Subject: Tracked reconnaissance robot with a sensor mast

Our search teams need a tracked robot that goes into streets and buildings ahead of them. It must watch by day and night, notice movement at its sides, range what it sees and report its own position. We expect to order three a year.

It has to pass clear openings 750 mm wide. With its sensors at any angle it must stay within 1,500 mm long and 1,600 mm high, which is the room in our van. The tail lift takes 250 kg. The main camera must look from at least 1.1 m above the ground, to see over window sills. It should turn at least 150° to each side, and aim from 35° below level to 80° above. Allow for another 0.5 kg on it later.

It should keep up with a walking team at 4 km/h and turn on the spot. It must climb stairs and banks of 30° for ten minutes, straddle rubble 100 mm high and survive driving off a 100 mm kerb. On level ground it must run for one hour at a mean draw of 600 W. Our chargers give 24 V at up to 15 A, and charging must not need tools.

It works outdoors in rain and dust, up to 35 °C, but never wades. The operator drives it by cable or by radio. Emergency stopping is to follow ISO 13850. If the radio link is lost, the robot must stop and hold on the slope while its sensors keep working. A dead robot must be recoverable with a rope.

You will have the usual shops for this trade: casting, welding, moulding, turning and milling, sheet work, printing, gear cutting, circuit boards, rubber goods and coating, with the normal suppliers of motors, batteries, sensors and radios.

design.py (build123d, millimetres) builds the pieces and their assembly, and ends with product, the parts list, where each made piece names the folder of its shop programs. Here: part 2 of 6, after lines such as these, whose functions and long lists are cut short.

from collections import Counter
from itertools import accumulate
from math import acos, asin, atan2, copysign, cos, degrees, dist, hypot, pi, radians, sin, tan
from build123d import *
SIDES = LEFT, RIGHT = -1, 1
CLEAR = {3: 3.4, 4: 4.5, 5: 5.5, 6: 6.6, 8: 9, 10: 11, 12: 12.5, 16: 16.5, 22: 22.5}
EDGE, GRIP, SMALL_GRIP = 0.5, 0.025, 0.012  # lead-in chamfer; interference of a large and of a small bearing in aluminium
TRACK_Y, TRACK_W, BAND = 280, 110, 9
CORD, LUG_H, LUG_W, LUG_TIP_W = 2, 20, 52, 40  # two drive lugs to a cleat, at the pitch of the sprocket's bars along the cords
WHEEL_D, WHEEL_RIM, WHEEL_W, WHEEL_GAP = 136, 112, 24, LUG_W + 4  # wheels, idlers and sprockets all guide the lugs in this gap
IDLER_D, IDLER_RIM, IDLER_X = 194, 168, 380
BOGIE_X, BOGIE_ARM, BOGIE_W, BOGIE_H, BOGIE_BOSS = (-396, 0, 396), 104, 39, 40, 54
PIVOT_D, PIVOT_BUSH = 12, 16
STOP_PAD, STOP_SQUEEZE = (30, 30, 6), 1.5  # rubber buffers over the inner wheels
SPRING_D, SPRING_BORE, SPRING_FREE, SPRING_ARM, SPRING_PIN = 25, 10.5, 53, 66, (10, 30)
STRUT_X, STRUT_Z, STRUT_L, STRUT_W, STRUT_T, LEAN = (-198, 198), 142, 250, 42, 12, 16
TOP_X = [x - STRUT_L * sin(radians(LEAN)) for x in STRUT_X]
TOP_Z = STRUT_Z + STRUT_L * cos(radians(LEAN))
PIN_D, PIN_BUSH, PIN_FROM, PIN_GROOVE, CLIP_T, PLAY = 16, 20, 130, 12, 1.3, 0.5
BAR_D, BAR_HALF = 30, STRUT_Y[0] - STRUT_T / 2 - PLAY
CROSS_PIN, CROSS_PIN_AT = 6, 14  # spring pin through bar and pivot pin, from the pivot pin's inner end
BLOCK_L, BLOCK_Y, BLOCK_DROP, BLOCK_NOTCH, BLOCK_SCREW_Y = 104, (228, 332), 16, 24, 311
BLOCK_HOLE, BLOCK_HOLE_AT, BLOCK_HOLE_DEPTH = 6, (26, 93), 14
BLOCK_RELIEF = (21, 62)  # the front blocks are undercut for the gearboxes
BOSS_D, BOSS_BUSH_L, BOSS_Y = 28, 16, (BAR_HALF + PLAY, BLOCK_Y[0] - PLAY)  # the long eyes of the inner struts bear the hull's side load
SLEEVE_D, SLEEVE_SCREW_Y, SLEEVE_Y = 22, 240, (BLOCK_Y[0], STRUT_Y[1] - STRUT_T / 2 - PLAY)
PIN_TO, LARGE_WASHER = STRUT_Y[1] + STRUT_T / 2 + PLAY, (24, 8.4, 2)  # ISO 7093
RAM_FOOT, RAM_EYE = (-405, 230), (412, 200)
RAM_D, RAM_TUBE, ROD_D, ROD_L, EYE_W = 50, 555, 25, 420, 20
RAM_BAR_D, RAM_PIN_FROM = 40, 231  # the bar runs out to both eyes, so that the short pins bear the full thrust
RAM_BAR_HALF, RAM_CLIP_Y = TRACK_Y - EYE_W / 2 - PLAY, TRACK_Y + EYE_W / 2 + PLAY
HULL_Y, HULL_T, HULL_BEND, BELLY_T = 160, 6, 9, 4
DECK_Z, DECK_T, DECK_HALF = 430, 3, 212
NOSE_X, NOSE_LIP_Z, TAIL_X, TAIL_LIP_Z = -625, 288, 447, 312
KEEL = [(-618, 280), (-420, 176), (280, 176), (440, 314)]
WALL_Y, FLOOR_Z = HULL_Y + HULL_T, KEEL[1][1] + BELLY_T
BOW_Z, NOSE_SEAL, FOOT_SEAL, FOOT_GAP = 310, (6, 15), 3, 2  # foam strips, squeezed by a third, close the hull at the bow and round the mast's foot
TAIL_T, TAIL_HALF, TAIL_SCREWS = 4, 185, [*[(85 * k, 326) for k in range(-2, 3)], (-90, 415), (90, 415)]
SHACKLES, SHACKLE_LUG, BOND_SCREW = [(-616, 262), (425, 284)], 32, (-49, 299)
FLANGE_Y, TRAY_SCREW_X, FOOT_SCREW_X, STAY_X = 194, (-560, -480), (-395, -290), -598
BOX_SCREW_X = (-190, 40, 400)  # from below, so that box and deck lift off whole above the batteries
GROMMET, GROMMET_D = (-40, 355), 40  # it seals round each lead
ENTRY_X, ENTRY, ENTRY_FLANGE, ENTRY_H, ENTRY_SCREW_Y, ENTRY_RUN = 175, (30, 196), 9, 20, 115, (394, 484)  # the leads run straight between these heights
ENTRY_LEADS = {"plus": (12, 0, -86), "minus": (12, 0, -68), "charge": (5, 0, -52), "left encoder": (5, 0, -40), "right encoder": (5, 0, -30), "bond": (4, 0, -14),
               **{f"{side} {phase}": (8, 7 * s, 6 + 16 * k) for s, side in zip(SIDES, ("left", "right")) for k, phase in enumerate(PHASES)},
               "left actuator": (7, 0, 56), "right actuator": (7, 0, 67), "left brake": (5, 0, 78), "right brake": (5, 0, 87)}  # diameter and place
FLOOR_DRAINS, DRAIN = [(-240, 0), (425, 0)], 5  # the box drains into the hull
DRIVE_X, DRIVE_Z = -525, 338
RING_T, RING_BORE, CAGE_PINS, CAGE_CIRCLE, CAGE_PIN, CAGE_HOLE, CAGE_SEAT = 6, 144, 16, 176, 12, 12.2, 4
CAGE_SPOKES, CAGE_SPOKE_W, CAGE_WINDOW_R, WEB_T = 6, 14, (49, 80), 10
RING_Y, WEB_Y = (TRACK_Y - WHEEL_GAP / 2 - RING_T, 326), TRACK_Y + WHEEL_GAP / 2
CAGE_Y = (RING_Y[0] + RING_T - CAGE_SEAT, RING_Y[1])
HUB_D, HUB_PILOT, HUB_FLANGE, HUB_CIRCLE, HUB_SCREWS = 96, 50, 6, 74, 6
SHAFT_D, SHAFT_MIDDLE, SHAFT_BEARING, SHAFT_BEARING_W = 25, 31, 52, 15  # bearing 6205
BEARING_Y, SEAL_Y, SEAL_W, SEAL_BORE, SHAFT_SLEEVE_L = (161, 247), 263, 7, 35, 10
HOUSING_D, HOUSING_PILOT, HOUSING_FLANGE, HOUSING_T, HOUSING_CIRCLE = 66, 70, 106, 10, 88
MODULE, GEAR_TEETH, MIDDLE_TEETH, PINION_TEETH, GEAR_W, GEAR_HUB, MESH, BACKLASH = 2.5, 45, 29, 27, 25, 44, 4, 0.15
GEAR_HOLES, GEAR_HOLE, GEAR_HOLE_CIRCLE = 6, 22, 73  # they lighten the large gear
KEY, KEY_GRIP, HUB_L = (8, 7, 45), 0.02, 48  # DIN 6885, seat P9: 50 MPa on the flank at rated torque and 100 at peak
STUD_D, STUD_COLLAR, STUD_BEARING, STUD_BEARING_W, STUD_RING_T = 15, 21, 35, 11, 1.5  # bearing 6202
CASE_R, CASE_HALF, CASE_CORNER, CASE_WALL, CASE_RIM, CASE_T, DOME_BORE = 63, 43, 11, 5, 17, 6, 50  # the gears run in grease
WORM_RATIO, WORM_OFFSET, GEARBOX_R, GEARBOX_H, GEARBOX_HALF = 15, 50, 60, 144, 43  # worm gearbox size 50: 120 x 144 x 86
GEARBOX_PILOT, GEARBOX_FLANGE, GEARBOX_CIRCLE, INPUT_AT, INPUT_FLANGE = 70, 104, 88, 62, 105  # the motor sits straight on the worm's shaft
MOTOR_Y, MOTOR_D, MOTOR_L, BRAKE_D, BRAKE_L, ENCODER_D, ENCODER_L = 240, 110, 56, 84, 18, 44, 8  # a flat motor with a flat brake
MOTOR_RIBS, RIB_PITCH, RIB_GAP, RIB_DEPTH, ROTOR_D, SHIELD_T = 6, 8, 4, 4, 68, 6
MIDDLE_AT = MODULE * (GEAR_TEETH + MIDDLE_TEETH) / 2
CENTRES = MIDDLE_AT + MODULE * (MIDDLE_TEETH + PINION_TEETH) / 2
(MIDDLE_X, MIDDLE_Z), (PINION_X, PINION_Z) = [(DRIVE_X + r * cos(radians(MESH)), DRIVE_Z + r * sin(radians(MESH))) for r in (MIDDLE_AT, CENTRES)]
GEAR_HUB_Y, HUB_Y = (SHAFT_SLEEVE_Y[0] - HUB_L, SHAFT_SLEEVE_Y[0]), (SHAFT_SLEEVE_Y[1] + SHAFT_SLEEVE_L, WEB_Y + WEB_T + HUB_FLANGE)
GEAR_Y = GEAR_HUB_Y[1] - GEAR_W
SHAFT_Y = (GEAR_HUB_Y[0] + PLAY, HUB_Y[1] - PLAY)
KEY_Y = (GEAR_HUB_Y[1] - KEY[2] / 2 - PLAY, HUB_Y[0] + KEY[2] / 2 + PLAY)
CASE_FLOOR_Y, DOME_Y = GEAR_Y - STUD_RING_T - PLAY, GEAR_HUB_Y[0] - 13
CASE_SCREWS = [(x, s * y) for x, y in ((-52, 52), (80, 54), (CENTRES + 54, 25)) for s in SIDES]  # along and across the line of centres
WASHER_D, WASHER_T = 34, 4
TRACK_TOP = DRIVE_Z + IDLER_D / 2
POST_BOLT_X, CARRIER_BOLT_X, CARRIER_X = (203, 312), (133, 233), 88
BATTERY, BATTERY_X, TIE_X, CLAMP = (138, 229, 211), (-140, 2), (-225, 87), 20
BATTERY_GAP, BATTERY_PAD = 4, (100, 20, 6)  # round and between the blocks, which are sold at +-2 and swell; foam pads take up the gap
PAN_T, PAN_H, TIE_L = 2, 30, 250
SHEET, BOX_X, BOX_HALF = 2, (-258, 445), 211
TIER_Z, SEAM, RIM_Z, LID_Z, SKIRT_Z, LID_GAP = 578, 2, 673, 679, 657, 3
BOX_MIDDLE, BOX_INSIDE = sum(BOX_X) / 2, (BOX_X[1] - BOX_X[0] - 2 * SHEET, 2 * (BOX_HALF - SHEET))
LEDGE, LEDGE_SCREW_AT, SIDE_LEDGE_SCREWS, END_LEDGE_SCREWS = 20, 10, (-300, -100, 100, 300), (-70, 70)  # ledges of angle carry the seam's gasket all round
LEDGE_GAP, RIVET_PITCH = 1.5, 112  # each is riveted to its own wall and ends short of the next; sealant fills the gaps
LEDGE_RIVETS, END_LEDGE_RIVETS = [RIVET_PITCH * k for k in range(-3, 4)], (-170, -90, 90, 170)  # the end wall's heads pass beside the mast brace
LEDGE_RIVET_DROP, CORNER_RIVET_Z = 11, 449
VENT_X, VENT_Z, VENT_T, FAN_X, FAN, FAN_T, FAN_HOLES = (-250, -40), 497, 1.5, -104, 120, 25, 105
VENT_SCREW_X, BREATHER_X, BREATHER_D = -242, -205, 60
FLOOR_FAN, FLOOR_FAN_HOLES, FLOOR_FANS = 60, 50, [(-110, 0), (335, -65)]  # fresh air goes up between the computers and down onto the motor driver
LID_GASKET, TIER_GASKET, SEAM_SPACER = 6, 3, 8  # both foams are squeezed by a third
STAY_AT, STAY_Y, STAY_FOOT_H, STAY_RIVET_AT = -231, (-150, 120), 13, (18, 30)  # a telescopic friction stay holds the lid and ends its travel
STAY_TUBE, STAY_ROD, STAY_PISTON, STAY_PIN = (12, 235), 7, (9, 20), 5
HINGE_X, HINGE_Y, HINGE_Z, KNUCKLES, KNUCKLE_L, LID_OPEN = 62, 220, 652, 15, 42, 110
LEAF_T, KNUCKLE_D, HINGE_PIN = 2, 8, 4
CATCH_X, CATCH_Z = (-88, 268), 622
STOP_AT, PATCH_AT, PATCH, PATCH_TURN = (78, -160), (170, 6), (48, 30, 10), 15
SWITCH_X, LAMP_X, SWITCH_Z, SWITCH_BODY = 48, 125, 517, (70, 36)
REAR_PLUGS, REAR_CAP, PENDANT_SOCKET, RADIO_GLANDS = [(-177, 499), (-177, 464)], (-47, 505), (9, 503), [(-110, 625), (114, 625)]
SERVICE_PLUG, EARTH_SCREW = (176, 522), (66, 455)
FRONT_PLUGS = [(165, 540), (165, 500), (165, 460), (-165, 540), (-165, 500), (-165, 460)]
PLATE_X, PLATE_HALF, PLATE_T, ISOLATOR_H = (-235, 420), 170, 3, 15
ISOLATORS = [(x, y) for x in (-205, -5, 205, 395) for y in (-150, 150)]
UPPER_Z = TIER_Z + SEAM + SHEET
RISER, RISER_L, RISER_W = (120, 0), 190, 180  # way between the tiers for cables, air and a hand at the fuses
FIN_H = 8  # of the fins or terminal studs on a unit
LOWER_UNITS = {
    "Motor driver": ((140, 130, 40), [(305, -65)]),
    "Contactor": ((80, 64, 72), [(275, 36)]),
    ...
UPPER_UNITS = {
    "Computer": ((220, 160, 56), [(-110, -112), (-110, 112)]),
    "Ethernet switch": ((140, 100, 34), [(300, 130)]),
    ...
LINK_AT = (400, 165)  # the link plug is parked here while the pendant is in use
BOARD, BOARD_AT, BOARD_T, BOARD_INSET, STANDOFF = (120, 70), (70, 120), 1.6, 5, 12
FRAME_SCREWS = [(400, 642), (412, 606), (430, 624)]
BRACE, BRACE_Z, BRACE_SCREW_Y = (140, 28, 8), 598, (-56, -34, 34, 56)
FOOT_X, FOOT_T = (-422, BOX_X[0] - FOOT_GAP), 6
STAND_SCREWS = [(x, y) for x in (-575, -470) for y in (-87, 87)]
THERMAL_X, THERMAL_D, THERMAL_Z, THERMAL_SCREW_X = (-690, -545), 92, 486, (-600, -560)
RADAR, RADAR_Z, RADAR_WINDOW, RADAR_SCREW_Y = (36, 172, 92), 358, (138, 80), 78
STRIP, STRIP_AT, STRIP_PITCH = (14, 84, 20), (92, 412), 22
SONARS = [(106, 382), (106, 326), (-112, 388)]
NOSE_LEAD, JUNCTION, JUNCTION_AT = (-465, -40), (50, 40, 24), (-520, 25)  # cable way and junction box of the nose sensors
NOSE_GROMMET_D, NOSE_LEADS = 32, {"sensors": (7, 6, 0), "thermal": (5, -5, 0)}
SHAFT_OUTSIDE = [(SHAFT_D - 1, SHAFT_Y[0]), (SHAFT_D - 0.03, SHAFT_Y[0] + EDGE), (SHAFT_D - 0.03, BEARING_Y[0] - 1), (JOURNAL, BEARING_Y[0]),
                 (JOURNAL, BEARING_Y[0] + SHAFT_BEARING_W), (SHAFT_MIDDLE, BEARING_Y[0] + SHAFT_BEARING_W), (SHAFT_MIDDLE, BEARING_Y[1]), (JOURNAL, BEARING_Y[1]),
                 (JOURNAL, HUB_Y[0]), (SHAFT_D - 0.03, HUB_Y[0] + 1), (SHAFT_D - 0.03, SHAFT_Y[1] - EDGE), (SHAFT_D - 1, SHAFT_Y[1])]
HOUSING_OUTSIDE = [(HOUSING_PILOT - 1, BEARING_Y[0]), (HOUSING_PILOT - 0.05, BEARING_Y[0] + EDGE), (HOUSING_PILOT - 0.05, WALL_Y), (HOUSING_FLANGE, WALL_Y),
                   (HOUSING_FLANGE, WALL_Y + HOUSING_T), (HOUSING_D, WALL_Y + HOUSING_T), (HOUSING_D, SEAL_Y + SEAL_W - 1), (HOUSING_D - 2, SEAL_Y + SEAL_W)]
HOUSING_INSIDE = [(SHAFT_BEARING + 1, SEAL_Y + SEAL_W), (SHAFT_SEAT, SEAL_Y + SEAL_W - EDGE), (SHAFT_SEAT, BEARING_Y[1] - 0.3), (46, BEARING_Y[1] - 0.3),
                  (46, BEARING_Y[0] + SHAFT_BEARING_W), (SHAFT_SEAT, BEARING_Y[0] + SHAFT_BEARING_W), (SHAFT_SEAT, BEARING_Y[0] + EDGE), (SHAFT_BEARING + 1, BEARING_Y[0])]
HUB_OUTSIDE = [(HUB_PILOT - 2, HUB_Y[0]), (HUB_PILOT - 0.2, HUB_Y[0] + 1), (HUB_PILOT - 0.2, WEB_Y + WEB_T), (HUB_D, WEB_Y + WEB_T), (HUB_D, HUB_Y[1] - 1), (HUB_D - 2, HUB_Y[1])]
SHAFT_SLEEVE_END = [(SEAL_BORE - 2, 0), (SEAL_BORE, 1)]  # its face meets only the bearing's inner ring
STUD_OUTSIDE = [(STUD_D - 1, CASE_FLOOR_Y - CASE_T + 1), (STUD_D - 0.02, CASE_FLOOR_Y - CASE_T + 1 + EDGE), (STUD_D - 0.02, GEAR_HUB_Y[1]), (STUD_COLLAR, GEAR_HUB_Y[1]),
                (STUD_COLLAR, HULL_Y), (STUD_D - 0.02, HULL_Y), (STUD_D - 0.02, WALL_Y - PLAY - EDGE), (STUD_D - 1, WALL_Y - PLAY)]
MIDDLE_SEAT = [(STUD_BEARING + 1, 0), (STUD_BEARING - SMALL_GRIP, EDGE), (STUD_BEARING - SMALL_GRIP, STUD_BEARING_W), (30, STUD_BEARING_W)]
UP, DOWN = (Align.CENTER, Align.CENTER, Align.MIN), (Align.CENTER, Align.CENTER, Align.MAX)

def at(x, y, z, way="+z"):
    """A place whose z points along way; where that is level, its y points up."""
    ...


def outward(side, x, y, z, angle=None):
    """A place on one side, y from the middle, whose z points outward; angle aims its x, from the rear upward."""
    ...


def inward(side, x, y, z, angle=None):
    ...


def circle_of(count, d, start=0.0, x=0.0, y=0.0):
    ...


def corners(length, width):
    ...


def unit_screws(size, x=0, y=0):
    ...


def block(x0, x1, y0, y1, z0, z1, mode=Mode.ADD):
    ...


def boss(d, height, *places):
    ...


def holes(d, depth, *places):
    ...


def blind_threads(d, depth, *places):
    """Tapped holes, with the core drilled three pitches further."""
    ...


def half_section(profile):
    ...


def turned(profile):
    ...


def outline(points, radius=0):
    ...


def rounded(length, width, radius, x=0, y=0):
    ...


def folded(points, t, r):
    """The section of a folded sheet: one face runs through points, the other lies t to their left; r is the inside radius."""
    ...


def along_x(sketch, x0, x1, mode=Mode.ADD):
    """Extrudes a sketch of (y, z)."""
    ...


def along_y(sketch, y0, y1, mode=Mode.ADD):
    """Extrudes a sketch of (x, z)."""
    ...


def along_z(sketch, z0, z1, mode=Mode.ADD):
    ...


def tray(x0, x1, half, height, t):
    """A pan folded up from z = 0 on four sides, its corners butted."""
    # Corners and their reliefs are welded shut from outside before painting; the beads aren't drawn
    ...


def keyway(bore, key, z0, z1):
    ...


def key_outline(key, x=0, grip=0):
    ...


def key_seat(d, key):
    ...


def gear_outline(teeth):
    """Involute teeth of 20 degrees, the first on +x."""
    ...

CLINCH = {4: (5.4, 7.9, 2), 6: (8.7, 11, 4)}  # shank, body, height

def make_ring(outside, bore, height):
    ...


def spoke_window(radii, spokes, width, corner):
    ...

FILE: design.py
def make_bogie_stop():
    with BuildPart() as pad:
        along_z(rounded(*STOP_PAD[:2], 3), -STOP_PAD[2], 0)
    return pad.part


def make_spring_guide():
    """z = 0 at its seat under the beam's top wall."""
    with BuildPart() as pin:
        boss(*SPRING_PIN, at(0, 0, 0, "-z"))
        holes(6, 12, (0, 0))
    return pin.part


def make_strut(eye=PIN_BUSH):
    with BuildPart() as strut:
        with BuildSketch(), Locations((STRUT_L / 2, 0)):
            SlotCenterToCenter(STRUT_L, STRUT_W)
        extrude(amount=STRUT_T / 2, both=True)
        holes(eye, STRUT_T, (0, 0, STRUT_T / 2), (STRUT_L, 0, STRUT_T / 2))
    return strut.part


def make_inner_strut():
    return make_strut(BOSS_D + 0.2)


BOSS_L, PIN_L, PIN_FIT = BOSS_Y[1] - BOSS_Y[0], PIN_TO - PIN_FROM, PIN_D - 0.05


def make_strut_boss():
    return make_ring(BOSS_D, PIN_BUSH, BOSS_L)


def pin_outside(length, groove=None):
    clip = [(PIN_FIT, groove), (PIN_GROOVE, groove), (PIN_GROOVE, groove + CLIP_T + 0.05), (PIN_FIT, groove + CLIP_T + 0.05)] if groove else []
    return [(0, 0), (PIN_FIT - 1, 0), (PIN_FIT, EDGE), *clip, (PIN_FIT, length - EDGE), (PIN_FIT - 1, length), (0, length)]


def make_strut_pin():
    with BuildPart() as pin:
        turned(pin_outside(PIN_L))
        holes(CROSS_PIN, PIN_D, at(0, PIN_D / 2, CROSS_PIN_AT, "+y"))
        blind_threads(8, 16, (0, 0, PIN_L))
    return pin.part


RAM_GROOVE = RAM_CLIP_Y - RAM_PIN_FROM
RAM_PIN_L = RAM_GROOVE + 5


def make_actuator_pin():
    with BuildPart() as pin:
        turned(pin_outside(RAM_PIN_L, RAM_GROOVE))
        holes(CROSS_PIN, PIN_D, at(0, PIN_D / 2, CROSS_PIN_AT, "+y"))
    return pin.part


BAR_DEPTH = BAR_HALF - PIN_FROM + 4


def make_bar(d, half, pin_from):
    with BuildPart() as bar:
        boss(d, 2 * half, (0, 0, -half))
        holes(PIN_D, BAR_DEPTH, at(0, 0, half), at(0, 0, -half, "-z"))
        holes(CROSS_PIN, d, *[at(0, d / 2, s * (pin_from + CROSS_PIN_AT), "+y") for s in SIDES])
    return bar.part


def make_cross_bar():
    return make_bar(BAR_D, BAR_HALF, PIN_FROM)


def make_actuator_bar():
    return make_bar(RAM_BAR_D, RAM_BAR_HALF, RAM_PIN_FROM)


BLOCK_W, BLOCK_TOP, NOTCH_DEPTH = BLOCK_Y[1] - BLOCK_Y[0], round(TRACK_TOP - TOP_Z, 1) - 0.1, BLOCK_Y[1] - SLEEVE_Y[1]
GROOVE_W, GROOVE_H, GROOVE_FLARE = WHEEL_GAP + 2, LUG_H + 3, (24, 8)
RELIEF_TOP = BLOCK_TOP - GROOVE_H + 1


def block_groove(over):
    """The way of the lugs, seen from above: its mouths are flared, and run on past both ends of the block by over."""
    length, flare = GROOVE_FLARE
    half = [(BLOCK_L / 2 - length, GROOVE_W / 2), (BLOCK_L / 2 + over, GROOVE_W / 2 + flare * (1 + over / length))]
    side = [(-x, w) for x, w in half[::-1]] + half
    return outline([(x, TRACK_Y - BLOCK_Y[0] + s * w) for s in SIDES for x, w in side[::-s]])


def block_notch():
    """Room for the head of the outer strut as it swings."""
    flare, reach = radians(40), 52
    x, y = BLOCK_NOTCH * cos(flare), BLOCK_NOTCH * sin(flare)
    end = (x + reach * sin(flare), y - reach * cos(flare))
    with BuildSketch() as notch:
        with BuildLine():
            ThreePointArc((x, y), (0, BLOCK_NOTCH), (-x, y))
            Polyline((-x, y), (-end[0], end[1]), (-end[0], -reach), (end[0], -reach), end, (x, y))
        make_face()
    return notch.sketch


def make_slide_block():
    with BuildPart() as slide:
        block(-BLOCK_L / 2, BLOCK_L / 2, -BLOCK_DROP, BLOCK_TOP, 0, BLOCK_W)
        chamfer(slide.edges().filter_by(Axis.Z).group_by(Axis.Y)[-1], 3)
        along_y(block_groove(1), BLOCK_TOP - GROOVE_H, BLOCK_TOP, Mode.SUBTRACT)
        along_z(block_notch(), BLOCK_W - NOTCH_DEPTH, BLOCK_W, Mode.SUBTRACT)
        holes(PIN_D, BLOCK_W, (0, 0, BLOCK_W))
        holes(5, BLOCK_DROP, at(0, -BLOCK_DROP, BLOCK_SCREW_Y - BLOCK_Y[0], "-y"))
        holes(BLOCK_HOLE, BLOCK_HOLE_DEPTH, at(BLOCK_L / 2, *BLOCK_HOLE_AT, "+x"), at(-BLOCK_L / 2, *BLOCK_HOLE_AT, "-x"))
    return slide.part


def block_relief(side):
    """Seen from above; it runs out of the block's front end and inner face."""
    length, width = BLOCK_RELIEF
    return rounded(2 * length + 4, 2 * width, 10.5, side * (BLOCK_L / 2 + 2))


def make_left_front_block():
    with BuildPart() as slide:
        add(make_slide_block())
        along_y(block_relief(LEFT), -BLOCK_DROP, RELIEF_TOP, Mode.SUBTRACT)
    return slide.part


def make_right_front_block():
    with BuildPart() as slide:
        add(make_left_front_block())
        mirror(about=Plane.YZ, mode=Mode.REPLACE)
    return slide.part


def make_actuator_tube():
    """Along x from the pivot in the hull; its motor, screw and switches stay undrawn."""
    with BuildPart() as tube:
        boss(RAM_D, RAM_TUBE - 35, at(23, 0, 0, "+x"))
        boss(RAM_D - 8, 12, at(RAM_TUBE - 12, 0, 0, "+x"))
        boss(30, EYE_W, (0, 0, -EYE_W / 2))
        block(0, 24, -13, 13, -EYE_W / 2, EYE_W / 2)
        holes(PIN_D, EYE_W, (0, 0, EYE_W / 2))
        holes(ROD_D + 0.2, 310, at(RAM_TUBE, 0, 0, "+x"))
    return tube.part


def make_actuator_rod():
    with BuildPart() as rod:
        boss(ROD_D, ROD_L - 8, at(-8, 0, 0, "-x"))
        boss(28, BOGIE_W, (0, 0, -BOGIE_W / 2))
        holes(PIVOT_D, BOGIE_W, (0, 0, BOGIE_W / 2))
    return rod.part


# ---------------------------------------------------------------- hull

HULL_BARS = [(x, TOP_Z) for x in TOP_X]
HOUSING_SCREWS, GEARBOX_SCREWS = circle_of(4, HOUSING_CIRCLE, 45, DRIVE_X, DRIVE_Z), circle_of(4, GEARBOX_CIRCLE, 45, PINION_X, PINION_Z)
CASE_HOLES = [(DRIVE_X + p.X, DRIVE_Z + p.Y) for screw in CASE_SCREWS for p in [Vector(*screw).rotate(Axis.Z, MESH)]]
PILOTS = [(HOUSING_PILOT, (DRIVE_X, DRIVE_Z)), (STUD_D, (MIDDLE_X, MIDDLE_Z)), (GEARBOX_PILOT, (PINION_X, PINION_Z))]


def make_left_hull_side():
    top, front, rear = DECK_Z - DECK_T, NOSE_X + DECK_T, TAIL_X - DECK_T - TAIL_T
    bend = top - HULL_T - HULL_BEND
    keel = [(x, z - 5) for x, z in KEEL]
    with BuildSketch() as wall:
        Polygon((front, keel[0][1]), keel[1], keel[2], (rear, keel[3][1]), (rear, bend - 12), (rear - 6, bend - 6), (rear - 6, bend), (front + 6, bend), (front + 6, bend - 6), (front, bend - 12), align=None)
        for x, z in SHACKLES:
            SlotCenterPoint((x - copysign(8, x), z + 8), (x, z), SHACKLE_LUG)
    with BuildPart() as side:
        along_y(wall.sketch, -WALL_Y, -HULL_Y)
        along_x(folded([(-HULL_Y, bend - 1), (-HULL_Y, top), (-DECK_HALF, top)], HULL_T, HULL_BEND), front + 6, rear - 6)
        for d, centres in [(BAR_D + 0.3, HULL_BARS), (RAM_BAR_D + 0.3, [RAM_FOOT]), *[(d, [centre]) for d, centre in PILOTS], (5, CASE_HOLES), (6, [BOND_SCREW]),
                           (CLEAR[8], [*HOUSING_SCREWS, *GEARBOX_SCREWS]), (CLEAR[10], [*SHACKLES, *[(x, DRIVE_Z) for x in POST_BOLT_X]]), (GROMMET_D, [GROMMET])]:
            holes(d, HULL_T, *[at(x, -WALL_Y, z, "-y") for x, z in centres])
        for d, places in ((5, TRAY_SCREW_X), (6, [STAY_X]), (CLINCH[6][0], FOOT_SCREW_X), (CLEAR[6], BOX_SCREW_X)):
            holes(d, HULL_T, *[(x, -FLANGE_Y, top) for x in places])
    return side.part


def make_right_hull_side():
    with BuildPart() as side:
        add(make_left_hull_side())
        mirror(about=Plane.XZ, mode=Mode.REPLACE)
    return side.part


def make_belly():
    with BuildPart() as belly:
        along_y(folded([(KEEL[0][0], BOW_Z), *KEEL], BELLY_T, 6), -HULL_Y, HULL_Y)
        holes(CLEAR[8], BELLY_T, *[(x, 0, FLOOR_Z) for x in TIE_X])
        holes(6, BELLY_T, (KEEL[1][0] + 50, 0, FLOOR_Z), (KEEL[2][0] - 50, 0, FLOOR_Z))  # drains
    return belly.part


def make_strip(length, width, t):
    with BuildPart() as strip:
        Box(length, width, t, align=UP)
    return strip.part


def make_nose_seal():
    return make_strip(2 * HULL_Y, NOSE_SEAL[1], NOSE_SEAL[0])


def make_tail_plate():
    """x is the robot's y, and y its z."""
    top = DECK_Z - 2 * DECK_T
    with BuildPart() as plate:
        along_z(rounded(2 * TAIL_HALF, top - TAIL_LIP_Z, 3, 0, (top + TAIL_LIP_Z) / 2), -TAIL_T, 0)
        holes(4, TAIL_T, *TAIL_SCREWS)
    return plate.part


def entry_outline(grow, length=0):
    """So far outside the frame's sealing inserts; length draws it out to the screws."""
    return rounded(ENTRY[0] + 2 * grow, length or ENTRY[1] + 2 * grow, 4 + grow / 2)


ENTRY_L = 2 * ENTRY_SCREW_Y + 14


def make_cable_entry():
    """It lies on the floor of the box, on its own gasket, and grips each lead in a slit insert."""
    with BuildPart() as entry:
        along_z(entry_outline(8, ENTRY_L), 0, ENTRY_FLANGE)
        along_z(entry_outline(0), -SHEET, ENTRY_H)
        for d, x, y in ENTRY_LEADS.values():
            holes(d + 0.2, ENTRY_H + SHEET, (x, y, ENTRY_H))
        holes(4, ENTRY_FLANGE - 1, *[at(0, s * ENTRY_SCREW_Y, 0, "-z") for s in SIDES])
    return entry.part


def make_deck():
    with BuildPart() as deck:
        along_y(folded([(TAIL_X, TAIL_LIP_Z), (TAIL_X, DECK_Z), (BOX_X[0], DECK_Z)], DECK_T, DECK_T), -DECK_HALF, DECK_HALF)
        holes(CLEAR[6], DECK_T, *[(x, s * FLANGE_Y, DECK_Z) for x in BOX_SCREW_X for s in SIDES])
        holes(16, DECK_T, *[(x, y, DECK_Z) for x, y in ISOLATORS])
        holes(2 * DRAIN, DECK_T, *[(x, y, DECK_Z) for x, y in FLOOR_DRAINS])
        along_z(Pos(ENTRY_X, 0) * entry_outline(13, ENTRY_L + 4), DECK_Z - DECK_T, DECK_Z, Mode.SUBTRACT)
        holes(CLEAR[4], DECK_T, *[at(TAIL_X, y, z, "+x") for y, z in TAIL_SCREWS])
    return deck.part


JUNCTION_SCREWS = [(JUNCTION_AT[0] + x, JUNCTION_AT[1] - y) for x, y in unit_screws(JUNCTION)]
STRIP_SCREWS = [(STRIP_AT[0] + s * (STRIP[1] / 2 - 7), STRIP_AT[1]) for s in SIDES]


def make_nose_tray():
    with BuildPart() as nose:
        along_y(folded([(FOOT_X[0] - FOOT_GAP, DECK_Z), (NOSE_X, DECK_Z), (NOSE_X, NOSE_LIP_Z)], DECK_T, DECK_T), -DECK_HALF, DECK_HALF)
        for d, places in ((5, TRAY_SCREW_X), (6, [STAY_X])):
            holes(CLEAR[d], DECK_T, *[(x, s * FLANGE_Y, DECK_Z) for x in places for s in SIDES])
        holes(CLEAR[4], DECK_T, *[(x, y, DECK_Z) for x, y in JUNCTION_SCREWS])
        holes(CLEAR[5], DECK_T, *[(x, y, DECK_Z) for x, y in STAND_SCREWS], *[(x, 0, DECK_Z) for x in THERMAL_SCREW_X])
        holes(NOSE_GROMMET_D, DECK_T, (*NOSE_LEAD, DECK_Z))
        along_x(rounded(*RADAR_WINDOW, 4, 0, RADAR_Z), NOSE_X, NOSE_X + DECK_T, Mode.SUBTRACT)
        holes(CLEAR[4], DECK_T, *[at(NOSE_X, s * RADAR_SCREW_Y, RADAR_Z, "-x") for s in SIDES], *[at(NOSE_X, y, z, "-x") for y, z in STRIP_SCREWS])
        holes(8, DECK_T, at(NOSE_X, *STRIP_AT, "-x"))
        holes(CLEAR[16], DECK_T, *[at(NOSE_X, y, z, "-x") for y, z in SONARS])
    return nose.part


def pan_for(size, x=(0, 0)):
    """A tray round batteries of that size, from the first's middle to the last's."""
    length, half = (side / 2 + BATTERY_GAP + PAN_T for side in size[:2])
    tray(x[0] - length, x[1] + length, half, PAN_H, PAN_T)


def make_battery_pan():
    with BuildPart() as pan:
        pan_for(BATTERY, BATTERY_X)
    return pan.part


def make_battery_pad():
    return make_strip(*BATTERY_PAD)


def make_battery_clamp():
    with BuildPart() as clamp:
        block(TIE_X[0] - 14, TIE_X[1] + 14, -CLAMP, CLAMP, 0, 10)
        holes(CLEAR[8], 10, *[(x, 0, 10) for x in TIE_X])
    return clamp.part


POLE, POLE_D, POLE_FUSE_L = (40, 85, 10), 18, 50


def make_battery():
    with BuildPart() as battery:
        along_z(rounded(*BATTERY[:2], 6), 0, BATTERY[2])
        fillet(battery.edges().group_by(Axis.Z)[0], 3)
        boss(POLE_D, POLE[2], *[(POLE[0], s * POLE[1], BATTERY[2]) for s in SIDES])
    return battery.part


def make_pole_cover():
    """The lead leaves along x."""
    with BuildPart() as cover:
        boss(POLE_D + 10, POLE[2] + 8, (0, 0))
        fillet(cover.edges().sort_by(Axis.Z)[-1], 3)
        holes(POLE_D - 0.4, POLE[2], at(0, 0, 0, "-z"))
        block(0, POLE_D, -6.5, 6.5, 0, POLE[2] + 4, Mode.SUBTRACT)
    return cover.part


def make_pole_fuse():
    with BuildPart() as fuse:
        along_z(rounded(POLE_FUSE_L + 14, POLE_D + 10, 5, (POLE_FUSE_L - 14) / 2), 0, 24)
        holes(POLE_D, POLE[2], at(0, 0, 0, "-z"))
    return fuse.part


# ---------------------------------------------------------------- track drive: z is the distance from the robot's middle

CAGE_BARS, HUB_HOLES = circle_of(CAGE_PINS, CAGE_CIRCLE, 180 / CAGE_PINS), circle_of(HUB_SCREWS, HUB_CIRCLE, 30)


def cage_ring(hole):
    with BuildPart() as ring:
        turned([(RING_BORE, 0), (IDLER_D, 0), (IDLER_D, RING_T), (RING_BORE, RING_T)])
        holes(hole, RING_T, *[(x, y, RING_T) for x, y in CAGE_BARS])
    return ring.part


def make_sprocket_ring():
    return cage_ring(CLEAR[6])


def make_guide_ring():
    return cage_ring(CAGE_HOLE)


def cage_window():
    return spoke_window(CAGE_WINDOW_R, CAGE_SPOKES, CAGE_SPOKE_W, 9)


def make_sprocket_cage():
    """A lantern in one piece: a spoked web, and the bars that drive the track's lugs."""
    face = WEB_Y + WEB_T
    with BuildSketch() as windows, PolarLocations(0, CAGE_SPOKES):
        add(cage_window())
    with BuildPart() as cage:
        turned([(HUB_PILOT, WEB_Y), (IDLER_D, WEB_Y), (IDLER_D, face), *plain_bore(HUB_PILOT, WEB_Y, face)[:2]])
        along_z(windows.sketch, WEB_Y, face, Mode.SUBTRACT)
        boss(CAGE_PIN, CAGE_Y[1] - CAGE_Y[0], *[(x, y, CAGE_Y[0]) for x, y in CAGE_BARS])
        blind_threads(6, 12, *[(x, y, CAGE_Y[1]) for x, y in CAGE_BARS])
        holes(6, WEB_T, *[(x, y, face) for x, y in HUB_HOLES])
    return cage.part


def plain_bore(d, z0, z1):
    return [(d + 1, z1), (d, z1 - EDGE), (d, z0 + EDGE), (d + 1, z0)]


def make_sprocket_hub():
    with BuildPart() as hub:
        turned(HUB_OUTSIDE + plain_bore(SHAFT_D, *HUB_Y))
        keyway(SHAFT_D, KEY, *HUB_Y)
        holes(CLEAR[6], HUB_FLANGE, *[(x, y, HUB_Y[1]) for x, y in HUB_HOLES])
    return hub.part


def make_drive_shaft():
    with BuildPart() as shaft:
        turned([(0, SHAFT_Y[0]), *SHAFT_OUTSIDE, (0, SHAFT_Y[1])])
        blind_threads(10, 18, at(0, 0, SHAFT_Y[1]), at(0, 0, SHAFT_Y[0], "-z"))
        for y in KEY_Y:
            along_x(key_outline(KEY, y, KEY_GRIP), key_seat(SHAFT_D, KEY), SHAFT_D, Mode.SUBTRACT)
    return shaft.part


def make_bearing_housing():
    with BuildPart() as housing:
        turned(HOUSING_OUTSIDE + HOUSING_INSIDE)
        holes(8, HOUSING_T, *[(x, y, WALL_Y + HOUSING_T) for x, y in circle_of(4, HOUSING_CIRCLE, 45)])
    return housing.part


def make_shaft_sleeve():
    with BuildPart() as sleeve:
        turned(SHAFT_SLEEVE_END + [(d, SHAFT_SLEEVE_L - z) for d, z in SHAFT_SLEEVE_END[::-1]] + plain_bore(SHAFT_D + 0.03, 0, SHAFT_SLEEVE_L))
    return sleeve.part


def make_keyed_gear(teeth):
    with BuildPart() as gear:
        along_z(gear_outline(teeth), GEAR_Y, GEAR_Y + GEAR_W)
        boss(GEAR_HUB, HUB_L, (0, 0, GEAR_HUB_Y[0]))
        revolve(half_section([(0, GEAR_HUB_Y[0]), (0, GEAR_HUB_Y[1]), *plain_bore(SHAFT_D, *GEAR_HUB_Y)]), Axis.Z, mode=Mode.SUBTRACT)
        keyway(SHAFT_D, KEY, *GEAR_HUB_Y)
    return gear.part


def make_drive_gear():
    with BuildPart() as gear:
        add(make_keyed_gear(GEAR_TEETH))
        holes(GEAR_HOLE, GEAR_W, *[(x, y, GEAR_Y + GEAR_W) for x, y in circle_of(GEAR_HOLES, GEAR_HOLE_CIRCLE, 180 / GEAR_HOLES)])
    return gear.part


def make_drive_pinion():
    return make_keyed_gear(PINION_TEETH)


def make_middle_gear():
    half = [(0, 0), *MIDDLE_SEAT]
    with BuildPart() as gear:
        along_z(gear_outline(MIDDLE_TEETH), GEAR_Y, GEAR_Y + GEAR_W)
        revolve(half_section([(d, GEAR_Y + z) for d, z in half] + [(d, GEAR_Y + GEAR_W - z) for d, z in half[::-1]]), Axis.Z, mode=Mode.SUBTRACT)
    return gear.part


def make_gear_stud():
    """It stands in the hull's wall, and the gear case carries its other end."""
    with BuildPart() as stud:
        turned([(0, STUD_OUTSIDE[0][1]), *STUD_OUTSIDE, (0, STUD_OUTSIDE[-1][1])])
        blind_threads(8, 16, (0, 0, STUD_OUTSIDE[-1][1]))
    return stud.part


def case_outline(grow):
    """The room of the three gears, and the outlines that lie so far outside it."""
    length = CENTRES + CASE_HALF + grow
    with BuildSketch() as shape:
        Circle(CASE_R + grow)
        with Locations((length / 2, 0)):
            RectangleRounded(length, 2 * (CASE_HALF + grow), CASE_CORNER + grow)
        fillet([v for v in shape.vertices() if abs(abs(v.Y) - CASE_HALF - grow) < 0.01 and v.X < MIDDLE_AT], 12)
    return shape.sketch


def make_gear_case():
    domes = (0, CENTRES)
    with BuildPart() as case:
        along_z(case_outline(CASE_RIM), HULL_Y - CASE_T, HULL_Y)
        along_z(case_outline(CASE_WALL), CASE_FLOOR_Y - CASE_T, HULL_Y)
        boss(DOME_BORE + 2 * CASE_WALL, HULL_Y - DOME_Y, *[(x, 0, DOME_Y - CASE_WALL) for x in domes])
        along_z(case_outline(0), CASE_FLOOR_Y, HULL_Y, Mode.SUBTRACT)
        holes(DOME_BORE, CASE_FLOOR_Y - DOME_Y, *[(x, 0, CASE_FLOOR_Y) for x in domes])
        holes(STUD_D, CASE_T, (MIDDLE_AT, 0, CASE_FLOOR_Y))
        holes(CLEAR[5], CASE_T, *[(x, y, HULL_Y) for x, y in CASE_SCREWS])
    return case.part


def make_end_washer():
    return make_ring(WASHER_D, CLEAR[10], WASHER_T)


WORM_WHEEL, WORM_D, WORM_L, OUTPUT_D = (80, 24), 19, INPUT_AT + GEARBOX_R - 8, 30

def make_gearbox_case(side):
    """About its output axis, in the robot's directions; the worm lies below, along x."""
    near, far, low = MOTOR_Y - GEARBOX_HALF, MOTOR_Y + GEARBOX_HALF, GEARBOX_R - GEARBOX_H
    worm = at(INPUT_AT, side * MOTOR_Y, -WORM_OFFSET, "+x")
    with BuildPart() as case:
        along_y(rounded(2 * GEARBOX_R, GEARBOX_R - low, 14, 0, (GEARBOX_R + low) / 2), side * near, side * far)
        boss(GEARBOX_PILOT, near - WALL_Y, outward(side, 0, WALL_Y, 0))
        boss(GEARBOX_FLANGE, HOUSING_T, outward(side, 0, WALL_Y, 0))
        boss(GEARBOX_PILOT - 0.05, 4, inward(side, 0, WALL_Y, 0))
        boss(GEARBOX_PILOT, 3, outward(side, 0, far, 0))
        boss(INPUT_FLANGE, 8, worm * Rot(180, 0, 0))
        boss(GEARBOX_R, INPUT_AT - GEARBOX_R + 8, worm * Rot(180, 0, 0))
        holes(8, HOUSING_T, *[inward(side, x, WALL_Y, z) for x, z in circle_of(4, GEARBOX_CIRCLE, 45)])
        holes(OUTPUT_D + 0.2, far - HULL_Y - 6, inward(side, 0, HULL_Y, 0))
        holes(WORM_WHEEL[0] + 3, WORM_WHEEL[1] + 1, inward(side, 0, MOTOR_Y - (WORM_WHEEL[1] + 1) / 2, 0))
        holes(WORM_D + 0.2, WORM_L, worm)
    return case.part


def make_worm_wheel():
    (d, width), shoulder, end = WORM_WHEEL, GEAR_HUB_Y[1], MOTOR_Y + GEARBOX_HALF - 7
    with BuildPart() as wheel:
        turned([(0, SHAFT_Y[0]), *SHAFT_OUTSIDE[:2], (SHAFT_OUTSIDE[1][0], shoulder), (OUTPUT_D, shoulder), (OUTPUT_D, end), (0, end)])
        boss(d, width, (0, 0, MOTOR_Y - width / 2))
        blind_threads(10, 18, at(0, 0, SHAFT_Y[0], "-z"))
        along_x(key_outline(KEY, KEY_Y[0], KEY_GRIP), key_seat(SHAFT_D, KEY), SHAFT_D, Mode.SUBTRACT)
    return wheel.part


def make_motor_stator():
    """Its windings lie in the ribbed case, which sheds their heat."""
    starts = [(MOTOR_L - RIB_GAP + (2 * k + 1 - MOTOR_RIBS) * RIB_PITCH) / 2 for k in range(MOTOR_RIBS)]
    ribs = [point for z in starts for point in ((MOTOR_D, z), (MOTOR_D - 2 * RIB_DEPTH, z), (MOTOR_D - 2 * RIB_DEPTH, z + RIB_GAP), (MOTOR_D, z + RIB_GAP))]
    with BuildPart() as stator:
        turned([(15.1, 0), (MOTOR_D, 0), *ribs, (MOTOR_D, MOTOR_L - 1), (MOTOR_D - 2, MOTOR_L), (15.1, MOTOR_L), (15.1, MOTOR_L - SHIELD_T),
                (ROTOR_D + 2, MOTOR_L - SHIELD_T), (ROTOR_D + 2, SHIELD_T), (15.1, SHIELD_T)])
    return stator.part


def make_motor_rotor():
    end = MOTOR_L + BRAKE_L + ENCODER_L - 5
    with BuildPart() as rotor:
        turned([(0, 0), (15, 0), (15, SHIELD_T + PLAY), (ROTOR_D, 2 * SHIELD_T), (ROTOR_D, MOTOR_L - 2 * SHIELD_T), (15, MOTOR_L - SHIELD_T - PLAY), (15, end), (0, end)])
    return rotor.part


def make_drive_brake():
    """Its release lever points along x, out of the track's loop, and latches so that the robot can be towed"""
    with BuildPart() as brake:
        turned([(15.5, 0), (BRAKE_D, 0), (BRAKE_D, BRAKE_L), (15.5, BRAKE_L)])
        boss(8, 22, at(BRAKE_D / 2 - 2, 0, BRAKE_L / 2, "+x"))
        boss(14, 10, at(BRAKE_D / 2 + 18, 0, BRAKE_L / 2, "+x"))
    return brake.part


def make_motor_encoder():
    with BuildPart() as encoder:
        turned([(15.5, 0), (ENCODER_D, 0), (ENCODER_D, ENCODER_L - 2), (ENCODER_D - 4, ENCODER_L), (0, ENCODER_L), (0, ENCODER_L - 4), (15.5, ENCODER_L - 4)])
    return encoder.part


# ---------------------------------------------------------------- electronics box

FAN_SCREWS = [(FAN_X + x, VENT_Z + z) for x, z in corners(FAN_HOLES, FAN_HOLES)]
VENT_SCREWS = [(VENT_SCREW_X, VENT_Z + s * FAN_HOLES / 2) for s in SIDES]
LEAF_Z, KEEPER_Z, KEEPER_RIVET, CATCH_RIVET_Z = (HINGE_Z - 20, SKIRT_Z + 8), SKIRT_Z + 7, 17, (CATCH_Z - 12, CATCH_Z - 22)
KNUCKLE_X, HINGE_L = [KNUCKLE_L * (k - (KNUCKLES - 1) / 2) for k in range(KNUCKLES)], KNUCKLES * KNUCKLE_L
HINGE_RIVETS = KNUCKLE_X[1::2]
SEAM_SCREWS = ([(BOX_MIDDLE + x, s * (BOX_INSIDE[1] / 2 - LEDGE_SCREW_AT)) for s in SIDES for x in SIDE_LEDGE_SCREWS]
               + [(BOX_MIDDLE + s * (BOX_INSIDE[0] / 2 - LEDGE_SCREW_AT), y) for s in SIDES for y in END_LEDGE_SCREWS])
CORNER_Z, CORNER_RIVET_AT = (DECK_Z + 3 * SHEET, TIER_Z - LEDGE - LEDGE_GAP), BOX_INSIDE[0] / 2 - LEDGE_RIVETS[-1]
TIER_RIVETS = [place for s in SIDES for place in (*[outward(s, BOX_MIDDLE + x, BOX_HALF, TIER_Z - LEDGE_RIVET_DROP) for x in LEDGE_RIVETS],
                                                  outward(s, BOX_MIDDLE + LEDGE_RIVETS[-1], BOX_HALF, CORNER_RIVET_Z), at(BOX_X[1], s * (BOX_INSIDE[1] / 2 - CORNER_RIVET_AT), CORNER_RIVET_Z, "+x"))]
END_RIVETS = [at(x, y, TIER_Z - LEDGE_RIVET_DROP, way) for x, way in zip(BOX_X, ("-x", "+x")) for y in END_LEDGE_RIVETS]
SIDE_LEDGE_L, END_LEDGE_L = BOX_INSIDE[0] - 2 * LEDGE_GAP, BOX_INSIDE[1] - 2 * (LEDGE + LEDGE_GAP)
FLOOR_FAN_SCREWS = [(x + dx, y + dy) for x, y in FLOOR_FANS for dx, dy in corners(FLOOR_FAN_HOLES, FLOOR_FAN_HOLES)]
RIVET_HOLE, STAY_RIVETS = 4.2, [[(STAY_AT, y + s * along) for along in STAY_RIVET_AT] for s, y in zip(SIDES, STAY_Y)]
LID_HALF, LID_X = BOX_HALF + LID_GAP + SHEET, (BOX_X[0] - LID_GAP - SHEET, BOX_X[1] + LID_GAP + SHEET)


def make_lower_tier():
    """z = 0 on the deck."""
    with BuildPart() as tier:
        tray(*BOX_X, BOX_HALF, TIER_Z - DECK_Z, SHEET)
        holes(CLEAR[5], SHEET, *[(x, y, SHEET) for x, y in ISOLATORS])
        holes(CLINCH[6][0], SHEET, *[(x, s * FLANGE_Y, SHEET) for x in BOX_SCREW_X for s in SIDES])
        holes(RIVET_HOLE, SHEET, *[Pos(0, 0, -DECK_Z) * place for place in TIER_RIVETS + END_RIVETS])
        along_z(Pos(ENTRY_X, 0) * entry_outline(0.3), 0, SHEET, Mode.SUBTRACT)
        holes(DRAIN, SHEET, *[(x, y, SHEET) for x, y in FLOOR_DRAINS])
        holes(CLEAR[4], SHEET, *[(ENTRY_X, s * ENTRY_SCREW_Y, SHEET) for s in SIDES])
        for d, centres in [(FAN - 10, [(FAN_X, VENT_Z)]), (BREATHER_D, [(BREATHER_X, VENT_Z)]), (CLEAR[4], FAN_SCREWS + VENT_SCREWS), (CLEAR[22], [(SWITCH_X, SWITCH_Z)]), (CLEAR[12], [(LAMP_X, SWITCH_Z)])]:
            holes(d, SHEET, *[outward(s, x, BOX_HALF, z - DECK_Z) for x, z in centres for s in SIDES])
        for d, centres in [(CLEAR[12], [*REAR_PLUGS, REAR_CAP, SERVICE_PLUG]), (CLEAR[22], [PENDANT_SOCKET]), (CLEAR[4], [EARTH_SCREW])]:
            holes(d, SHEET, *[at(BOX_X[1], y, z - DECK_Z, "+x") for y, z in centres])
        holes(CLEAR[16], SHEET, *[at(BOX_X[0], y, z - DECK_Z, "-x") for y, z in FRONT_PLUGS])
    return tier.part


def angle_bar(z0, z1):
    along_z(outline([(0, 0), (LEDGE, 0), (LEDGE, SHEET), (SHEET, SHEET), (SHEET, LEDGE), (0, LEDGE)]), z0, z1)


def make_ledge(length, screws, rivets):
    """Along z; the leg on x carries the gasket, and the leg on y lies against the wall."""
    with BuildPart() as ledge:
        angle_bar(-length / 2, length / 2)
        holes(CLINCH[4][0], SHEET, *[at(LEDGE_SCREW_AT, 0, z, "-y") for z in screws])
        holes(RIVET_HOLE, SHEET, *[at(0, LEDGE_RIVET_DROP, z, "-x") for z in rivets])
    return ledge.part


def make_side_ledge():
    return make_ledge(SIDE_LEDGE_L, SIDE_LEDGE_SCREWS, LEDGE_RIVETS)


def make_end_ledge():
    return make_ledge(END_LEDGE_L, END_LEDGE_SCREWS, END_LEDGE_RIVETS)


def make_corner_angle():
    """z is the height over the ground."""
    with BuildPart() as angle:
        angle_bar(*CORNER_Z)
        holes(RIVET_HOLE, SHEET, at(CORNER_RIVET_AT, 0, CORNER_RIVET_Z, "-y"), at(0, CORNER_RIVET_AT, CORNER_RIVET_Z, "-x"))
    return angle.part


def make_upper_tier():
    """z = 0 at its underside."""
    z0 = TIER_Z + SEAM
    with BuildPart() as tier:
        tray(*BOX_X, BOX_HALF, RIM_Z - z0, SHEET)
        holes(CLEAR[4], SHEET, *[(x, y, SHEET) for x, y in SEAM_SCREWS + FLOOR_FAN_SCREWS],
              *[(x, y, SHEET) for size, places in UPPER_UNITS.values() for place in places for x, y in unit_screws(size, *place)])
        along_z(rounded(RISER_W, RISER_L, 12, *RISER), 0, SHEET, Mode.SUBTRACT)
        holes(FLOOR_FAN - 4, SHEET, *[(x, y, SHEET) for x, y in FLOOR_FANS])
        holes(RIVET_HOLE, SHEET, *[(x, y, SHEET) for x, y in STAY_RIVETS[0]])
        holes(CLEAR[22], SHEET, (*LINK_AT, SHEET))
        holes(CLINCH[6][0], SHEET, *[at(BOX_X[0], y, BRACE_Z - z0, "-x") for y in BRACE_SCREW_Y])
        holes(CLEAR[5], SHEET, *[outward(s, x, BOX_HALF, z - z0) for x, z in FRAME_SCREWS for s in SIDES])
        holes(RIVET_HOLE, SHEET, *[outward(RIGHT, HINGE_X + x, BOX_HALF, LEAF_Z[0] - z0) for x in HINGE_RIVETS],
              *[outward(LEFT, x, BOX_HALF, z - z0) for x in CATCH_X for z in CATCH_RIVET_Z])
        holes(CLEAR[16], SHEET, *[at(BOX_X[1], y, z - z0, "+x") for y, z in RADIO_GLANDS])
    return tier.part


def make_lid():
    """It lies open side up, its top on z = 0: y is the robot's -y."""
    with BuildPart() as lid:
        tray(*LID_X, LID_HALF, LID_Z - SKIRT_Z, SHEET)
        holes(CLEAR[22], SHEET, (STOP_AT[0], -STOP_AT[1], SHEET))
        holes(RIVET_HOLE, SHEET, *[(x, -y, SHEET) for x, y in STAY_RIVETS[1]])
        holes(RIVET_HOLE, SHEET, *[outward(LEFT, HINGE_X + x, LID_HALF, LID_Z - LEAF_Z[1]) for x in HINGE_RIVETS],
              *[outward(RIGHT, x + s * KEEPER_RIVET, LID_HALF, LID_Z - KEEPER_Z) for x in CATCH_X for s in SIDES])
    return lid.part


def gasket_frame(width, t, proud=0):
    along_z(rounded(BOX_X[1] - BOX_X[0] + 2 * proud, 2 * (BOX_HALF + proud), 2, BOX_MIDDLE), 0, t)
    along_z(rounded(BOX_X[1] - BOX_X[0] - 2 * width, 2 * (BOX_HALF - width), 4, BOX_MIDDLE), 0, t, Mode.SUBTRACT)


def make_tier_gasket():
    with BuildPart() as gasket:
        gasket_frame(LEDGE, TIER_GASKET)
        holes(SEAM_SPACER - 0.3, TIER_GASKET, *[(x, y, TIER_GASKET) for x, y in SEAM_SCREWS])  # the foam grips the spacers
    return gasket.part


def make_lid_gasket():
    with BuildPart() as gasket:
        gasket_frame(12, LID_GASKET, 1)
    return gasket.part


def make_vent():
    with BuildSketch() as slots, Locations((sum(VENT_X) / 2, VENT_Z)), GridLocations(8, 0, 23, 1):
        SlotOverall(92, 4, rotation=90)
    with BuildPart() as vent:
        along_z(rounded(VENT_X[1] - VENT_X[0], FAN, 3, sum(VENT_X) / 2, VENT_Z), -VENT_T / 2, VENT_T / 2)
        along_z(slots.sketch, -VENT_T, VENT_T, Mode.SUBTRACT)
        holes(CLEAR[4], VENT_T, *[(x, z, VENT_T / 2) for x, z in FAN_SCREWS + VENT_SCREWS])
    return vent.part


def make_filter_pad():
    with BuildPart() as pad:
        along_z(rounded(BREATHER_D + 12, BREATHER_D + 12, 4), 0, 5)
    return pad.part


def make_fan(size, pitch):
    with BuildPart() as fan:
        along_z(rounded(size, size, size / 20), 0, FAN_T)
        holes(0.95 * size, FAN_T, (0, 0, FAN_T))
        boss(0.4 * size, FAN_T - 3, (0, 0, 3))
        with Locations((0, 0, FAN_T - 1.5)):
            Box(size - 2, 5, 3)
            Box(5, size - 2, 3)
        with Locations((0, 0, 11)), PolarLocations(0.3 * size, 7):
            Box(0.3 * size, 0.2 * size, 1.5, rotation=(32, 0, 0))
        holes(4, FAN_T, *[(x, y, FAN_T) for x, y in corners(pitch, pitch)])
    return fan.part


BOARD_HOLES = corners(BOARD[0] - 2 * BOARD_INSET, BOARD[1] - 2 * BOARD_INSET)


def make_equipment_plate():
    with BuildPart() as plate:
        along_z(rounded(PLATE_X[1] - PLATE_X[0], 2 * PLATE_HALF, 8, sum(PLATE_X) / 2), -PLATE_T, 0)
        along_z(rounded(ENTRY[0] + 10, ENTRY[1] + 10, 9, ENTRY_X), -PLATE_T, 0, Mode.SUBTRACT)
        holes(CLEAR[5], PLATE_T, *ISOLATORS)
        holes(CLEAR[4], PLATE_T, *[p for size, places in LOWER_UNITS.values() for place in places for p in unit_screws(size, *place)])
        holes(CLEAR[3], PLATE_T, *[(BOARD_AT[0] + x, BOARD_AT[1] + y) for x, y in BOARD_HOLES])
    return plate.part


def make_isolator():
    with BuildPart() as bobbin:
        boss(20, ISOLATOR_H, (0, 0))
        holes(5, 6.5, at(0, 0, ISOLATOR_H), at(0, 0, 0, "-z"))
    return bobbin.part


def make_unit(size, fins=0, studs=0):
    """A cased unit on two M4 screws, with cooling fins or terminal studs on top."""
    length, width, height = size
    with BuildPart() as unit:
        along_z(rounded(length, width, 4), 0, height - FIN_H * bool(fins or studs))
        if fins:
            with Locations((0, 0, height - FIN_H / 2)), GridLocations(0, (width - 12) / (fins - 1), 1, fins):
                Box(length - 10, 3, FIN_H)
        if studs:
            boss(10, FIN_H, *[((k - (studs - 1) / 2) * length / studs, 0, height - FIN_H) for k in range(studs)])
        holes(4, 9, *[at(x, y, 0, "-z") for x, y in unit_screws(size)])
    return unit.part


def make_watchdog_board():
    with BuildPart() as board:
        along_z(rounded(*BOARD, 3), 0, BOARD_T)
        holes(3.2, BOARD_T, *[(x, y, BOARD_T) for x, y in BOARD_HOLES])
    return board.part


def make_fitting(thread, shank, steps, bore=0):
    """A panel fitting: its threaded shank points to -z, steps are the (diameter, length) of what stands outside."""
    tops = [0, *accumulate(length for _, length in steps)]
    with BuildPart() as fitting:
        turned([(bore, -shank), (thread, -shank), (thread, 0), *[(d, z) for (d, _), z0, z1 in zip(steps, tops, tops[1:]) for z in (z0, z1)], (bore, tops[-1])])
    return fitting.part


SWITCH_BUSH, SWITCH_STEM = 14, (10, 12)


def make_isolator_switch():
    """Its body lies behind the wall, whose outer face is z = 0."""
    side, depth = SWITCH_BODY
    with BuildPart() as switch:
        along_z(rounded(side, side, 8), -SHEET - depth, -SHEET)
        boss(22, SWITCH_BUSH + SHEET, (0, 0, -SHEET))
        holes(*SWITCH_STEM, (0, 0, SWITCH_BUSH))
    return switch.part


def make_isolator_key():
    with BuildPart() as key:
        boss(*SWITCH_STEM, at(0, 0, 0, "-z"))
        boss(18, 3, (0, 0))
        block(-18, 10, -4, 4, 0, 12)
    return key.part


def make_service_plug():
    with BuildPart() as plug:
        add(make_fitting(12, 14, [(18, 5)]))
        along_z(rounded(30, 56, 6, 0, -14), 5, 25)
    return plug.part


def make_stop_head():
    with BuildPart() as head:
        turned([(0, 0), (26, 0), (26, 12), (40, 13), (42, 22), (34, 27), (0, 28)])
    return head.part


def make_hinge_leaf():
    """About the hinge's axis, which is x; the leaf is swaged in to the wall."""
    wall, half, r = BOX_HALF - HINGE_Y, KNUCKLE_L / 2, KNUCKLE_D / 2
    with BuildPart() as leaf:
        block(-HINGE_L / 2, HINGE_L / 2, wall, wall + LEAF_T, -26, -9)
        boss(HINGE_PIN, HINGE_L, at(-HINGE_L / 2, 0, 0, "+x"))
        for x in KNUCKLE_X[::2]:
            along_x(outline([(wall, -12), (wall + LEAF_T, -12), (LEAF_T - r, -1), (1 - r, 0), (wall, -9)]), x - half, x + half)
            boss(KNUCKLE_D, KNUCKLE_L, at(x - half, 0, 0, "+x"))
        holes(RIVET_HOLE, LEAF_T, *[at(x, wall + LEAF_T, LEAF_Z[0] - HINGE_Z, "+y") for x in HINGE_RIVETS])
    return leaf.part


def make_hinge_flap():
    wall, half = LID_HALF - HINGE_Y, KNUCKLE_L / 2 - 0.1
    with BuildPart() as flap:
        block(-HINGE_L / 2, HINGE_L / 2, wall, wall + LEAF_T, KNUCKLE_D / 2 + 1, 20)
        for x in KNUCKLE_X[1::2]:
            block(x - half, x + half, wall, wall + LEAF_T, 1, KNUCKLE_D)
            boss(KNUCKLE_D, 2 * half, at(x - half, 0, 0, "+x"))
        holes(HINGE_PIN + 0.05, HINGE_L, at(HINGE_L / 2, 0, 0, "+x"))
        holes(RIVET_HOLE, LEAF_T, *[at(x, wall + LEAF_T, LEAF_Z[1] - HINGE_Z, "+y") for x in HINGE_RIVETS])
    return flap.part


def stay_ends(angle):
    """The stay's pivots in the box and on the lid, as (y, z), with the lid so far open."""
    arm = Vector(STAY_Y[1] - HINGE_Y, LID_Z - SHEET - STAY_FOOT_H - HINGE_Z).rotate(Axis.Z, -angle)
    return (STAY_Y[0], UPPER_Z + STAY_FOOT_H), (HINGE_Y + arm.X, HINGE_Z + arm.Y)


STAY_L, STAY_STROKE = dist(*stay_ends(0)), dist(*stay_ends(LID_OPEN)) - dist(*stay_ends(0))


def make_stay_foot():
    """z = 0 on the sheet, under the pivot."""
    with BuildPart() as foot:
        along_z(rounded(14, STAY_RIVET_AT[1] + 14, 2, 0, -STAY_RIVET_AT[1] / 2), 0, SHEET)
        for s in SIDES:
            block(s * 3.1, s * 6, -6, 6, 0, STAY_FOOT_H + 6)
        boss(STAY_PIN, 12, at(-6, 0, STAY_FOOT_H, "+x"))
        holes(RIVET_HOLE, SHEET, *[(0, -along, SHEET) for along in STAY_RIVET_AT])
    return foot.part


def stay_eye(way):
    """About the pivot, which is z; its neck points along x or against it."""
    boss(11, 6, (0, 0, -3))
    block(0, way * 16, -3, 3, -3, 3)
    holes(STAY_PIN + 0.05, 6, (0, 0, 3))
